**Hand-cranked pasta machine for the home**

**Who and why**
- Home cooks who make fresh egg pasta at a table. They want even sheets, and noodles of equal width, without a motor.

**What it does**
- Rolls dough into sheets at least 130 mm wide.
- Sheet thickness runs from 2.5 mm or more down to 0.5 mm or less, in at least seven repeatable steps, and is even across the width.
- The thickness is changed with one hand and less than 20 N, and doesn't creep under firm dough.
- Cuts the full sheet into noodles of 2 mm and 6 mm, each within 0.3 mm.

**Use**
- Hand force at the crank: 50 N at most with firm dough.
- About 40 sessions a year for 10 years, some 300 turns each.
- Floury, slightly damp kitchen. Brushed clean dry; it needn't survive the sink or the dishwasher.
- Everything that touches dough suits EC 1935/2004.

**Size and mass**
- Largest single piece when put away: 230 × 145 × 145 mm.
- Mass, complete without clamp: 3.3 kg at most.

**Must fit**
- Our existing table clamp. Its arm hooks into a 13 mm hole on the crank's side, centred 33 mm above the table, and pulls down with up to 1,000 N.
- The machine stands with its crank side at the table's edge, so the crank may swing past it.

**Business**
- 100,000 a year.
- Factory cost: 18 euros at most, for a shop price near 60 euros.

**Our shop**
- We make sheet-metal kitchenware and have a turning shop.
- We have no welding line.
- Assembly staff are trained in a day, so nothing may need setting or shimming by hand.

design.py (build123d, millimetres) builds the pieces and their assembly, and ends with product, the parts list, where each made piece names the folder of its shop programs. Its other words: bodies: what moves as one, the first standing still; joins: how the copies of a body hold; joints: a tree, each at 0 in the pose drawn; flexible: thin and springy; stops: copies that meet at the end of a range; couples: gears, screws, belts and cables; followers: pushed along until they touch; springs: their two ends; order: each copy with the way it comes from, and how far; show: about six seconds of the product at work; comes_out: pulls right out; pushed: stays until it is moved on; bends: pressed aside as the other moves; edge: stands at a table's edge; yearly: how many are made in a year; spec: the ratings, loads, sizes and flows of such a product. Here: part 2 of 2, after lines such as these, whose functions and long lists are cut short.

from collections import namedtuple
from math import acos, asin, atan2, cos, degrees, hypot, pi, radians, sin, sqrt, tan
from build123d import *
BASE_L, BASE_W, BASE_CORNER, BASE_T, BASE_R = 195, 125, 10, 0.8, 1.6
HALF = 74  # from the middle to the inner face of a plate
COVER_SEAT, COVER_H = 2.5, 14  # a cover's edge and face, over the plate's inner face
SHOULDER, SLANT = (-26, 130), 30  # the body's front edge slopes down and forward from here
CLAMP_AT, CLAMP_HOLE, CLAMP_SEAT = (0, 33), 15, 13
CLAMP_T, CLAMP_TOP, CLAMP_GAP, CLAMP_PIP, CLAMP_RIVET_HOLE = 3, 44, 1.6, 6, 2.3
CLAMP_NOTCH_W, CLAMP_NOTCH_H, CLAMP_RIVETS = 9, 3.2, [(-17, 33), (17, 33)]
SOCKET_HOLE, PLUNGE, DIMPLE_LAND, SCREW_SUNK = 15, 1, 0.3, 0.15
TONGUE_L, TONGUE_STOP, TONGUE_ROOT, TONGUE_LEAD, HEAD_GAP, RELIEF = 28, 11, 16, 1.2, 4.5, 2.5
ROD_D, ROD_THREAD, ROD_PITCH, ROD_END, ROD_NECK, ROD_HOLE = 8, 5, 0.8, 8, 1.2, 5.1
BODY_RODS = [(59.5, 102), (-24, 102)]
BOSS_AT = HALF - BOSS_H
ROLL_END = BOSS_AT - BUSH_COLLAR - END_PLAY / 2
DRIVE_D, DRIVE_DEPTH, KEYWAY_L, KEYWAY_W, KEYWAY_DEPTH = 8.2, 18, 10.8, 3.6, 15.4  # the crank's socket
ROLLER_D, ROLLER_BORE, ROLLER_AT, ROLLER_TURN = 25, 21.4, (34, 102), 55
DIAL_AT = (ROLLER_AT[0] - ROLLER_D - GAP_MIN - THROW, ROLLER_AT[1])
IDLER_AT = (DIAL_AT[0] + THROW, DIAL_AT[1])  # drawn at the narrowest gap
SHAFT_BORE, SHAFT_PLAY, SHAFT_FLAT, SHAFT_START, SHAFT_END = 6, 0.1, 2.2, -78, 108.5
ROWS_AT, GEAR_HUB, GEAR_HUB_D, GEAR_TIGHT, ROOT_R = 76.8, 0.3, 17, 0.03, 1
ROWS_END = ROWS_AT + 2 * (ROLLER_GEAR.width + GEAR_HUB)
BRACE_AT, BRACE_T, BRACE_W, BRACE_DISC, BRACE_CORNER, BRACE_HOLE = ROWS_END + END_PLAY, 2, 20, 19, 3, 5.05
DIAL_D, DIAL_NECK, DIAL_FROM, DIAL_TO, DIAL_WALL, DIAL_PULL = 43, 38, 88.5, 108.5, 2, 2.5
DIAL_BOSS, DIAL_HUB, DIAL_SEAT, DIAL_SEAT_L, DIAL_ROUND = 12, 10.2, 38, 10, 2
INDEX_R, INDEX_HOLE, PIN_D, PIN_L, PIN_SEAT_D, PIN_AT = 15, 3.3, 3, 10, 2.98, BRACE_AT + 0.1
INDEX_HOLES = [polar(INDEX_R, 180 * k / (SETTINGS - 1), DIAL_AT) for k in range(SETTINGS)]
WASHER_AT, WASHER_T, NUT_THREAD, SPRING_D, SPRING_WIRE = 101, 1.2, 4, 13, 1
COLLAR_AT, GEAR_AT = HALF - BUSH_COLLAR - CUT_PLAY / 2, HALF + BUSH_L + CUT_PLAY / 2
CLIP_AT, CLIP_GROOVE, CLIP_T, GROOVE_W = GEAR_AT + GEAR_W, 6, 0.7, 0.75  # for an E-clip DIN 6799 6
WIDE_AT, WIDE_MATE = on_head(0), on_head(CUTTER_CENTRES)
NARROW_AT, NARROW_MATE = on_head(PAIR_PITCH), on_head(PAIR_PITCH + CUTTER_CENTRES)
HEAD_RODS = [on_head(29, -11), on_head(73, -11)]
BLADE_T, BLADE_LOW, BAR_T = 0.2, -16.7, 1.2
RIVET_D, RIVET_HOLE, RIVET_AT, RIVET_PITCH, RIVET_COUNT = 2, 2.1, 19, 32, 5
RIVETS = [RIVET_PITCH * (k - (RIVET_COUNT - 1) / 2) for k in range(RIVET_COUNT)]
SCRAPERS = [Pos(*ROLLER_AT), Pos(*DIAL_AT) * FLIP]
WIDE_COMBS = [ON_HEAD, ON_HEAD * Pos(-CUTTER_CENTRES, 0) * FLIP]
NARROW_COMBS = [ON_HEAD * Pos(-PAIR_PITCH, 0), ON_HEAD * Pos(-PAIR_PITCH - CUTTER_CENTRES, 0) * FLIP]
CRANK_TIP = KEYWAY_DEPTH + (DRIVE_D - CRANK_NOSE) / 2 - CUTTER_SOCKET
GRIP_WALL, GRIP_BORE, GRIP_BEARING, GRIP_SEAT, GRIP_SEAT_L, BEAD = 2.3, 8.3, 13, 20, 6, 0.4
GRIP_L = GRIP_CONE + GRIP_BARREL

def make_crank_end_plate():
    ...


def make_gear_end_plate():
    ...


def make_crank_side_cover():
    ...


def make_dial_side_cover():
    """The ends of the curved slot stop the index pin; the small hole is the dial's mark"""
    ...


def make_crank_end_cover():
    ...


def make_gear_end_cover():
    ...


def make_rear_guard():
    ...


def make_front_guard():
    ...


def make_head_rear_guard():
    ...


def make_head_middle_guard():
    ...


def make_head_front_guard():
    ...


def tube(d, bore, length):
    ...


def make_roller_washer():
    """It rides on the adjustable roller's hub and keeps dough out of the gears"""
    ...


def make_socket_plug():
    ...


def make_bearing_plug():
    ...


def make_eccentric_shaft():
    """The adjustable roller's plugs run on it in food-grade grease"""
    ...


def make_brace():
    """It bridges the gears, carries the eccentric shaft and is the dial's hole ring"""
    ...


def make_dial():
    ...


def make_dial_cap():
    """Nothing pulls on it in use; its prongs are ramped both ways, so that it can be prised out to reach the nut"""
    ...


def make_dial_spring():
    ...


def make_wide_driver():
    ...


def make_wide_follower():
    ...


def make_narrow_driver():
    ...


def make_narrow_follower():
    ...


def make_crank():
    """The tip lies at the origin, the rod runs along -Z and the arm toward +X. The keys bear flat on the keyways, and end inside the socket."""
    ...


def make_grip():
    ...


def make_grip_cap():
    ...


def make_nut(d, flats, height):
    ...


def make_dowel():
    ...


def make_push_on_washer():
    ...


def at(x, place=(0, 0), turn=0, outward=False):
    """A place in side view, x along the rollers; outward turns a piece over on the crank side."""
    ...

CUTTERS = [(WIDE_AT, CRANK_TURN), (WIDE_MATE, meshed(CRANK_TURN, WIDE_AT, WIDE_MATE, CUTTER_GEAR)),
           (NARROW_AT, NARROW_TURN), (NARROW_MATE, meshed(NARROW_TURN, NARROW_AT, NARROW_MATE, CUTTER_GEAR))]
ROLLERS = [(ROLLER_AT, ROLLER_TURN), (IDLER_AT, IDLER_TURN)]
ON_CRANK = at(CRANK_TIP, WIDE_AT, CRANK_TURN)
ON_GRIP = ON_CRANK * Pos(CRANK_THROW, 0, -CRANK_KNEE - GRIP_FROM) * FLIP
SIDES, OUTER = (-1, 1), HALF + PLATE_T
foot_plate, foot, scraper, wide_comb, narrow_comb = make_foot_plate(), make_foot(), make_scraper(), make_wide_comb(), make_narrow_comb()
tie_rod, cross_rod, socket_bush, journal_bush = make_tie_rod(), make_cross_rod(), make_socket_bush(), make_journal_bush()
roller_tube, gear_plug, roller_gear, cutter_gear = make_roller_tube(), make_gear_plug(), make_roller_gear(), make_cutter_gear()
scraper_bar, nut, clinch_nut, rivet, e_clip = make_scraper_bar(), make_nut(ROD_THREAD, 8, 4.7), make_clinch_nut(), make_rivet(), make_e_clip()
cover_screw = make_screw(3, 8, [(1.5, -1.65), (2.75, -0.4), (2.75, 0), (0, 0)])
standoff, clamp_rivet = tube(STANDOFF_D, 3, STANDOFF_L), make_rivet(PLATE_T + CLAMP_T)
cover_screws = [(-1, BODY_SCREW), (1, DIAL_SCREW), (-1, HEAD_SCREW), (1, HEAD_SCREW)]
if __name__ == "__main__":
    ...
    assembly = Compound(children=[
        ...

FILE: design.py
        *[at(-OUTER - CLAMP_T, p, outward=True) * clamp_rivet for p in CLAMP_RIVETS],  # Clamp rivet
        at(-HALF) * make_crank_side_cover(),  # Crank side cover-1
        at(HALF) * make_dial_side_cover(),  # Dial side cover-1
        *[at(s * HALF, p, outward=True) * standoff for s, p in cover_screws],  # Standoff

        *[at(s * (HALF + COVER_H - SCREW_SUNK), p, outward=True) * cover_screw for s, p in cover_screws],  # Cover screw
        *[at(0, p) * tie_rod for p in BODY_RODS],  # Tie rod
        *[at(0, p) * cross_rod for p in HEAD_RODS],  # Cross rod
        *[at(x, p, outward=True) * nut for x in (-OUTER, OUTER + BRACE_T) for p in BODY_RODS],  # Nut
        *[at(x, p, outward=True) * nut for x in (-OUTER, OUTER) for p in HEAD_RODS],  # Nut
        at(0) * make_rear_guard(),  # Rear guard-1
        at(0) * make_front_guard(),  # Front guard-1
        *[at(0) * place * scraper for place in SCRAPERS],  # Scraper
        *[at(0) * place * scraper_bar for place in SCRAPERS],  # Scraper bar
        *[at(0) * place * Pos(RIVET_AT, BLADE_LOW + BLADE_T / 2, z) * Rot(-90, 0, 0) * rivet for place in SCRAPERS for z in RIVETS],  # Rivet
        *[at(x, p, outward=True) * socket_bush for x, p in ((-BOSS_AT, ROLLER_AT), (BOSS_AT, ROLLER_AT), (-HALF, WIDE_AT), (-HALF, NARROW_AT))],  # Socket bush
        *[at(-HALF, p, outward=True) * journal_bush for p in (WIDE_MATE, NARROW_MATE)],  # Journal bush
        *[at(HALF, p) * journal_bush for p, _ in CUTTERS],  # Journal bush
        *[at(0, *roller) * roller_tube for roller in ROLLERS],  # Roller tube
        *[at(ROLL_END, *roller) * gear_plug for roller in ROLLERS],  # Gear plug
        *[at(ROWS_AT, *roller) * roller_gear for roller in ROLLERS],  # Roller gear
        *[at(ROWS_END, *roller) * Rot(180, 0, 0) * roller_gear for roller in ROLLERS],  # Roller gear
        at(ROLL_END, IDLER_AT) * make_roller_washer(),  # Roller washer-1
        at(-ROLL_END, *ROLLERS[0], outward=True) * make_socket_plug(),  # Socket plug-1
        at(-ROLL_END, *ROLLERS[1], outward=True) * make_bearing_plug(),  # Bearing plug-1
        at(0, DIAL_AT) * make_eccentric_shaft(),  # Eccentric shaft-1
        at(0) * make_brace(),  # Brace-1
        at(DIAL_FROM, DIAL_AT) * make_dial(),  # Dial-1
        at(PIN_AT, INDEX_HOLES[-1]) * make_dowel(),  # Index pin-1
        at(DIAL_FROM + DIAL_WALL, DIAL_AT) * make_dial_spring(),  # Dial spring-1
        at(WASHER_AT, DIAL_AT) * tube(16, 4.3, WASHER_T),  # Dial washer-1
        at(WASHER_AT + WASHER_T, DIAL_AT) * make_nut(NUT_THREAD, 7, 5),  # Dial nut-1
        at(DIAL_TO - DIAL_SEAT_L, DIAL_AT) * make_dial_cap(),  # Dial cap-1
        at(-HALF) * make_crank_end_plate(),  # Crank end plate-1
        at(HALF) * make_gear_end_plate(),  # Gear end plate-1
        at(-HALF) * make_crank_end_cover(),  # Crank end cover-1
        at(HALF) * make_gear_end_cover(),  # Gear end cover-1
        at(0) * make_head_rear_guard(),  # Head rear guard-1
        at(0) * make_head_middle_guard(),  # Head middle guard-1
        at(0) * make_head_front_guard(),  # Head front guard-1
        *[at(0) * place * wide_comb for place in WIDE_COMBS],  # Wide comb
        *[at(0) * place * narrow_comb for place in NARROW_COMBS],  # Narrow comb
        at(0, *CUTTERS[0]) * make_wide_driver(),  # Wide driver-1
        at(0, *CUTTERS[1]) * make_wide_follower(),  # Wide follower-1
        at(0, *CUTTERS[2]) * make_narrow_driver(),  # Narrow driver-1
        at(0, *CUTTERS[3]) * make_narrow_follower(),  # Narrow follower-1
        *[at(GEAR_AT, *roller) * cutter_gear for roller in CUTTERS],  # Cutter gear
        *[at(CLIP_AT, p, -90) * e_clip for p, _ in CUTTERS],  # E-clip
        ON_CRANK * make_crank(),  # Crank-1
        ON_GRIP * make_grip(),  # Grip-1
        ON_GRIP * Pos(0, 0, GRIP_BEARING + 0.2) * make_push_on_washer(),  # Push-on washer-1
        ON_GRIP * Pos(0, 0, GRIP_L) * make_grip_cap(),  # Grip cap-1
    ])


def made(material, finish, *names, **more):
    return {name: {"folder": name.lower().replace(" ", "_"), "material": material, "finish": finish, **more} for name in names}


def copies(name, *numbers):
    return [f"{name}-{n}" for n in numbers]

def ones(*names):
    return [f"{name}-1" for name in names]


def hinge(name, on, place, **more):
    return {"name": name, "type": "hinge", "on": on, "moves": name, "at": [0, *place], "axis": [1, 0, 0], **more}


def thread(d, pitch, start, end):
    return {"male": True, "d": d, "pitch": pitch, "from": [0, 0, start], "to": [0, 0, end]}


def rod_threads(more):
    return [thread(ROD_THREAD, ROD_PITCH, s * (end + ROD_END), s * (end + ROD_NECK)) for s, end in zip(SIDES, (HALF, HALF + more))]


def put(names, way=None, travel=20):
    step = {"put": [names] if isinstance(names, str) else names}
    return {**step, "from": way, "travel": travel} if way else step


LEFT, RIGHT, UP, DOWN = [-1, 0, 0], [1, 0, 0], [0, 0, 1], [0, 0, -1]
UP_SLANT = [0, sin(radians(SLANT)), cos(radians(SLANT))]
POLISHED = "polished stainless steel"
STAINLESS = {"material": "stainless steel", "finish": "stainless steel"}

product = {
    "name": "Pasta machine",
    "yearly": 100000,

    "pieces": {
        **made("stainless steel 430", POLISHED, "Base", "Crank side cover", "Dial side cover", "Crank end cover", "Gear end cover", "Dial cap",
               "Rear guard", "Front guard", "Head rear guard", "Head middle guard", "Head front guard"),
        **made("steel DC01", "chrome", "Crank side plate", "Dial side plate", "Crank end plate", "Gear end plate"),
        **made("structural steel S500MC", "nickel", "Foot plate", "Clamp plate"),
        **made("mild steel S235", "nickel", "Brace"),
        **made("stainless steel 430", "stainless steel", "Scraper bar"),
        **made("stainless steel 304", "stainless steel", "Wide comb", "Narrow comb", "Roller tube"),
        **made("stainless spring steel 301", "stainless steel", "Scraper", flexible=True),
        **made("stainless steel 304", "stainless steel", "Dial spring"),
        **made("stainless steel 303", "stainless steel", "Wide driver", "Wide follower", "Narrow driver", "Narrow follower", "Socket plug", "Gear plug", "Bearing plug"),
        **made("steel C45", "steel", "Eccentric shaft", threads=[thread(NUT_THREAD, 0.7, WASHER_AT, SHAFT_END)]),
        **made("sintered steel", "steel", "Roller gear", "Cutter gear"),
        **made("stainless steel 303", "stainless steel", "Tie rod", threads=rod_threads(BRACE_T)),
        **made("stainless steel 303", "stainless steel", "Cross rod", threads=rod_threads(0)),
        **made("structural steel S355", "chrome", "Crank"),
        **made("zinc", "chrome", "Dial"),
        **made("acetal (POM)", "white plastic", "Socket bush", "Journal bush", "Roller washer"),
        **made("PP", "black plastic", "Grip", "Grip cap"),
        **made("rubber NBR", "black rubber", "Foot"),
        "Base screw": {"bought": "ISO7045 M4x8", **STAINLESS},
        "Clinch nut": {"bought": "CLINCH M4", **STAINLESS},
        "Standoff": {"bought": "STANDOFF M3x12", **STAINLESS},
        "Cover screw": {"bought": "countersunk cross-recess screw ISO 7046 M3 x 8", **STAINLESS, "grams": 0.5, "threads": [thread(3, 0.5, -1.65, -8)]},
        "Nut": {"bought": "ISO4032 M5", **STAINLESS},
        "E-clip": {"bought": "DIN6799 6", **STAINLESS},
        "Dial nut": {"bought": "ISO10511 M4", **STAINLESS},
        "Dial washer": {"bought": "large or penny washer M4, 16 x 1.2, A2", **STAINLESS, "grams": 1.8},
        "Index pin": {"bought": "ISO2338 3x10"},
        "Rivet": {"bought": "RIVET 2x1.4", **STAINLESS},
        "Clamp rivet": {"bought": "RIVET 2x4.5", **STAINLESS},
        "Push-on washer": {"bought": "push-on retaining washer for an 8 mm rod", "material": "stainless spring steel 301", "finish": "stainless steel", "grams": 0.4, "flexible": True},
    },
    "bodies": {
        "frame": ["Base-1"],
        "roller": [*ones("Roller tube", "Socket plug", "Gear plug"), *copies("Roller gear", 1, 3)],
        "gap": ["Eccentric shaft-1", "Dial washer-1", "Dial nut-1"],
        "idler": ["Roller tube-2", "Bearing plug-1", "Gear plug-2", "Roller washer-1", *copies("Roller gear", 2, 4)],
        "dial": ones("Dial", "Index pin", "Dial cap"),
        "head": [*ones("Crank end plate", "Gear end plate", "Crank end cover", "Gear end cover", "Head rear guard", "Head middle guard", "Head front guard"),
                 *copies("Standoff", 3, 4), *copies("Cover screw", 3, 4), *copies("Cross rod", 1, 2), *copies("Nut", 5, 6, 7, 8),
                 *copies("Socket bush", 3, 4), *copies("Journal bush", *range(1, 7)), *copies("Wide comb", 1, 2), *copies("Narrow comb", 1, 2)],
        "wide": ["Wide driver-1", "Cutter gear-1", "E-clip-1"],
        "wide mate": ["Wide follower-1", "Cutter gear-2", "E-clip-2"],
        "narrow": ["Narrow driver-1", "Cutter gear-3", "E-clip-3"],
        "narrow mate": ["Narrow follower-1", "Cutter gear-4", "E-clip-4"],
        "crank": ["Crank-1", "Push-on washer-1"],
        "grip": ["Grip-1", "Grip cap-1"],
    },
    "joins": [
        *[[a, b, "press"] for names, b in (
            (["Standoff-1", *copies("Clinch nut", 1, 2)], "Crank side plate-1"), (["Standoff-2", *copies("Clinch nut", 3, 4)], "Dial side plate-1"),
            (["Standoff-3", *copies("Journal bush", 1, 2)], "Crank end plate-1"), (["Standoff-4", *copies("Journal bush", 3, 4, 5, 6)], "Gear end plate-1"),
            (["Socket plug-1", "Gear plug-1"], "Roller tube-1"), (["Bearing plug-1", "Gear plug-2"], "Roller tube-2"),
            (copies("Roller gear", 1, 3), "Gear plug-1"), (copies("Roller gear", 2, 4), "Gear plug-2"),
            (["Index pin-1"], "Dial-1")) for a in names],
        *[[a, b, "snap"] for names, b in (
            (["Socket bush-1"], "Crank side plate-1"), (["Socket bush-2"], "Dial side plate-1"), (copies("Socket bush", 3, 4), "Crank end plate-1"),
            (["E-clip-1"], "Wide driver-1"), (["E-clip-2"], "Wide follower-1"), (["E-clip-3"], "Narrow driver-1"), (["E-clip-4"], "Narrow follower-1"),
            (copies("Foot", 1, 2), "Foot plate-1"), (copies("Foot", 3, 4), "Foot plate-2"), (["Dial cap-1"], "Dial-1"), (["Grip cap-1"], "Grip-1")) for a in names],
        ["Push-on washer-1", "Crank-1", "clamp"],
    ],
    "joints": [
        hinge("roller", "frame", ROLLER_AT),
        hinge("gap", "frame", DIAL_AT, range=[-180, 0], after={"dial": DIAL_PULL}, holds_by=["Index pin-1", "Brace-1"]),
        hinge("idler", "gap", IDLER_AT),
        {"name": "dial", "type": "slide", "on": "gap", "moves": "dial", "at": [DIAL_FROM, *DIAL_AT], "axis": RIGHT, "range": [0, DIAL_PULL]},
        # the head's weight wedges it in the tapered lips: a lift at the crank jams it at once, a straight lift frees it
        {"name": "head", "type": "slide", "on": "frame", "moves": "head", "at": [0, *SHOULDER], "axis": UP_SLANT, "range": [0, 2 * TONGUE_L], "comes_out": True},
        hinge("wide", "head", WIDE_AT, holds_by="hand"),
        hinge("wide mate", "head", WIDE_MATE),
        hinge("narrow", "head", NARROW_AT),
        hinge("narrow mate", "head", NARROW_MATE),
        # the crank also plugs into the like sockets of the narrow driver and of the roller; only this one is listed
        {"name": "crank", "type": "slide", "on": "wide", "moves": "crank", "at": [CRANK_TIP, *WIDE_AT], "axis": LEFT, "range": [0, DRIVE_DEPTH], "comes_out": True},
        {**hinge("grip", "crank", (0, 0)), "at": tuple(ON_GRIP.position)},
    ],
    "stops": [
        *[{"joint": "gap", "at": angle, "between": ["Index pin-1", "Dial side cover-1"]} for angle in (-180, 0)],
        {"joint": "dial", "at": 0, "between": ["Dial-1", "Brace-1"]},
        {"joint": "dial", "at": DIAL_PULL, "between": ["Dial-1", "Dial washer-1"]},
        {"joint": "head", "at": 0, "between": ["Crank end plate-1", "Crank side plate-1"]},
        {"joint": "crank", "at": 0, "between": ["Crank-1", "Wide driver-1"]},
    ],
    "couples": [
        {"follows": "wide mate", "drive": "wide", "ratio": -1, "between": ["Cutter gear-2", "Cutter gear-1"]},
        {"follows": "narrow mate", "drive": "narrow", "ratio": -1, "between": ["Cutter gear-4", "Cutter gear-3"]},
    ],
    # the sheeting gears run 1:1 at centres that move with the gap, so each row pushes its mate
    "followers": [{"joint": "idler", "between": copies("Roller gear", n + 1, n), "pushed": True} for n in (1, 3)],
    "bends": [["Scraper-1", "Roller tube-1"], ["Scraper-2", "Roller tube-2"]],
    "springs": [{"copy": "Dial spring-1", "from": ["dial", [DIAL_FROM + DIAL_WALL, *DIAL_AT]], "to": ["gap", [WASHER_AT, *DIAL_AT]]}],
    "order": [
        put("Dial side plate-1"),
        put(["Socket bush-2", "Standoff-2"], LEFT),
        put(copies("Clinch nut", 3, 4), UP, 5),
        put(copies("Tie rod", 1, 2), LEFT),
        {"group": "driving roller", "steps": [put("Roller tube-1"), put("Socket plug-1", LEFT), put("Gear plug-1", RIGHT)]},
        put("@driving roller", LEFT),
        {"group": "adjustable roller", "steps": [put("Roller tube-2"), put("Bearing plug-1", LEFT), put("Gear plug-2", RIGHT), put("Roller washer-1", RIGHT), put("Eccentric shaft-1", RIGHT, 170)]},
        put("@adjustable roller", LEFT, 40),
        # the gears are pressed on while both rollers stand on anvils, with their crank ends still free
        *[put(gear, RIGHT, 35) for gear in copies("Roller gear", 1, 2, 3, 4)],
        *[step for n in (1, 2) for step in (
            {"group": f"scraper {n}", "steps": [put(f"Scraper bar-{n}"), put(f"Scraper-{n}", UP), put(copies("Rivet", *range((n - 1) * RIVET_COUNT + 1, n * RIVET_COUNT + 1)), UP, 5)]},
            put(f"@scraper {n}", LEFT, 160))],
        put(["Rear guard-1", "Front guard-1"], LEFT, 160),
        {"group": "crank side", "steps": [put("Crank side plate-1"), put(["Socket bush-1", "Standoff-1"], RIGHT), put(copies("Clinch nut", 1, 2), UP, 5),
                                           put("Clamp plate-1", LEFT), put(copies("Clamp rivet", 1, 2), LEFT, 5)]},
        put("@crank side", LEFT), put(copies("Nut", 1, 2), LEFT),
        put("Brace-1", RIGHT, 35), put(copies("Nut", 3, 4), RIGHT),
        put("Base-1", DOWN),
        *[step for n in (1, 2) for step in (
            {"group": f"feet {n}", "steps": [put(f"Foot plate-{n}"), put(copies("Foot", 2 * n - 1, 2 * n), DOWN, 10)]}, put(f"@feet {n}", DOWN))],
        put(copies("Base screw", 1, 2, 3, 4), DOWN),
        put("Crank side cover-1", LEFT), put("Cover screw-1", LEFT), put("Dial side cover-1", RIGHT, 35), put("Cover screw-2", RIGHT),
        {"group": "knob", "steps": [put("Dial-1"), put("Index pin-1", LEFT)]},
        put("@knob", RIGHT, 25), put("Dial spring-1", RIGHT), put("Dial washer-1", RIGHT), put("Dial nut-1", RIGHT), put("Dial cap-1", RIGHT),
        {"group": "cutter head", "steps": [
            put("Gear end plate-1"),
            put([*copies("Journal bush", 3, 4, 5, 6), "Standoff-4"], LEFT),
            put(copies("Cross rod", 1, 2), LEFT), put(copies("Nut", 7, 8), RIGHT),
            *[step for kind in ("Wide", "Narrow") for step in (
                {"group": f"{kind} pair", "steps": [put(f"{kind} driver-1"), put(f"{kind} follower-1", [0, -1, 0]), put(copies(f"{kind} comb", 1, 2), DOWN)]}, put(f"@{kind} pair", LEFT, 170))],
            put(ones("Head rear guard", "Head middle guard", "Head front guard"), LEFT, 160),
            {"group": "crank end", "steps": [put("Crank end plate-1"), put([*copies("Socket bush", 3, 4), *copies("Journal bush", 1, 2), "Standoff-3"], RIGHT)]},
            put("@crank end", LEFT), put(copies("Nut", 5, 6), LEFT),
            put(copies("Cutter gear", 1, 3), RIGHT), put(copies("Cutter gear", 2, 4), RIGHT), put(copies("E-clip", 1, 2, 3, 4), UP, 12),
            put("Crank end cover-1", LEFT), put("Cover screw-3", LEFT), put("Gear end cover-1", RIGHT), put("Cover screw-4", RIGHT)]},
        put("@cutter head", UP_SLANT, 40),
        {"group": "handle", "steps": [put("Crank-1"), put("Grip-1", LEFT, 85), put("Push-on washer-1", LEFT, 75), put("Grip cap-1", LEFT)]},
        put("@handle", LEFT, 25),
    ],
    "spec": {"grams": 3030, "loads": [{"joint": "roller", "newton_metres": 4.5}, {"joint": "wide", "newton_metres": 3},
                                      {"on": "Clamp plate-1", "newtons": 1000, "way": DOWN, "at": [-OUTER - CLAMP_GAP - CLAMP_T / 2, CLAMP_AT[0], CLAMP_AT[1] - CLAMP_SEAT / 2]}]},
    # it stands free, and is cranked with a table clamp in the leg's hole, which pulls it down with 1000 N; that clamp is a separate accessory
    "edge": [-1, 0, BASE_L / 2 + 5],
    "show": [
        {"move": {"dial": DIAL_PULL}, "seconds": 0.4},
        {"move": {"gap": -90}, "seconds": 1},
        {"move": {"dial": 0}, "seconds": 0.4},
        {"move": {"wide": 1080}, "seconds": 4.2, "steady": True},
    ],
}
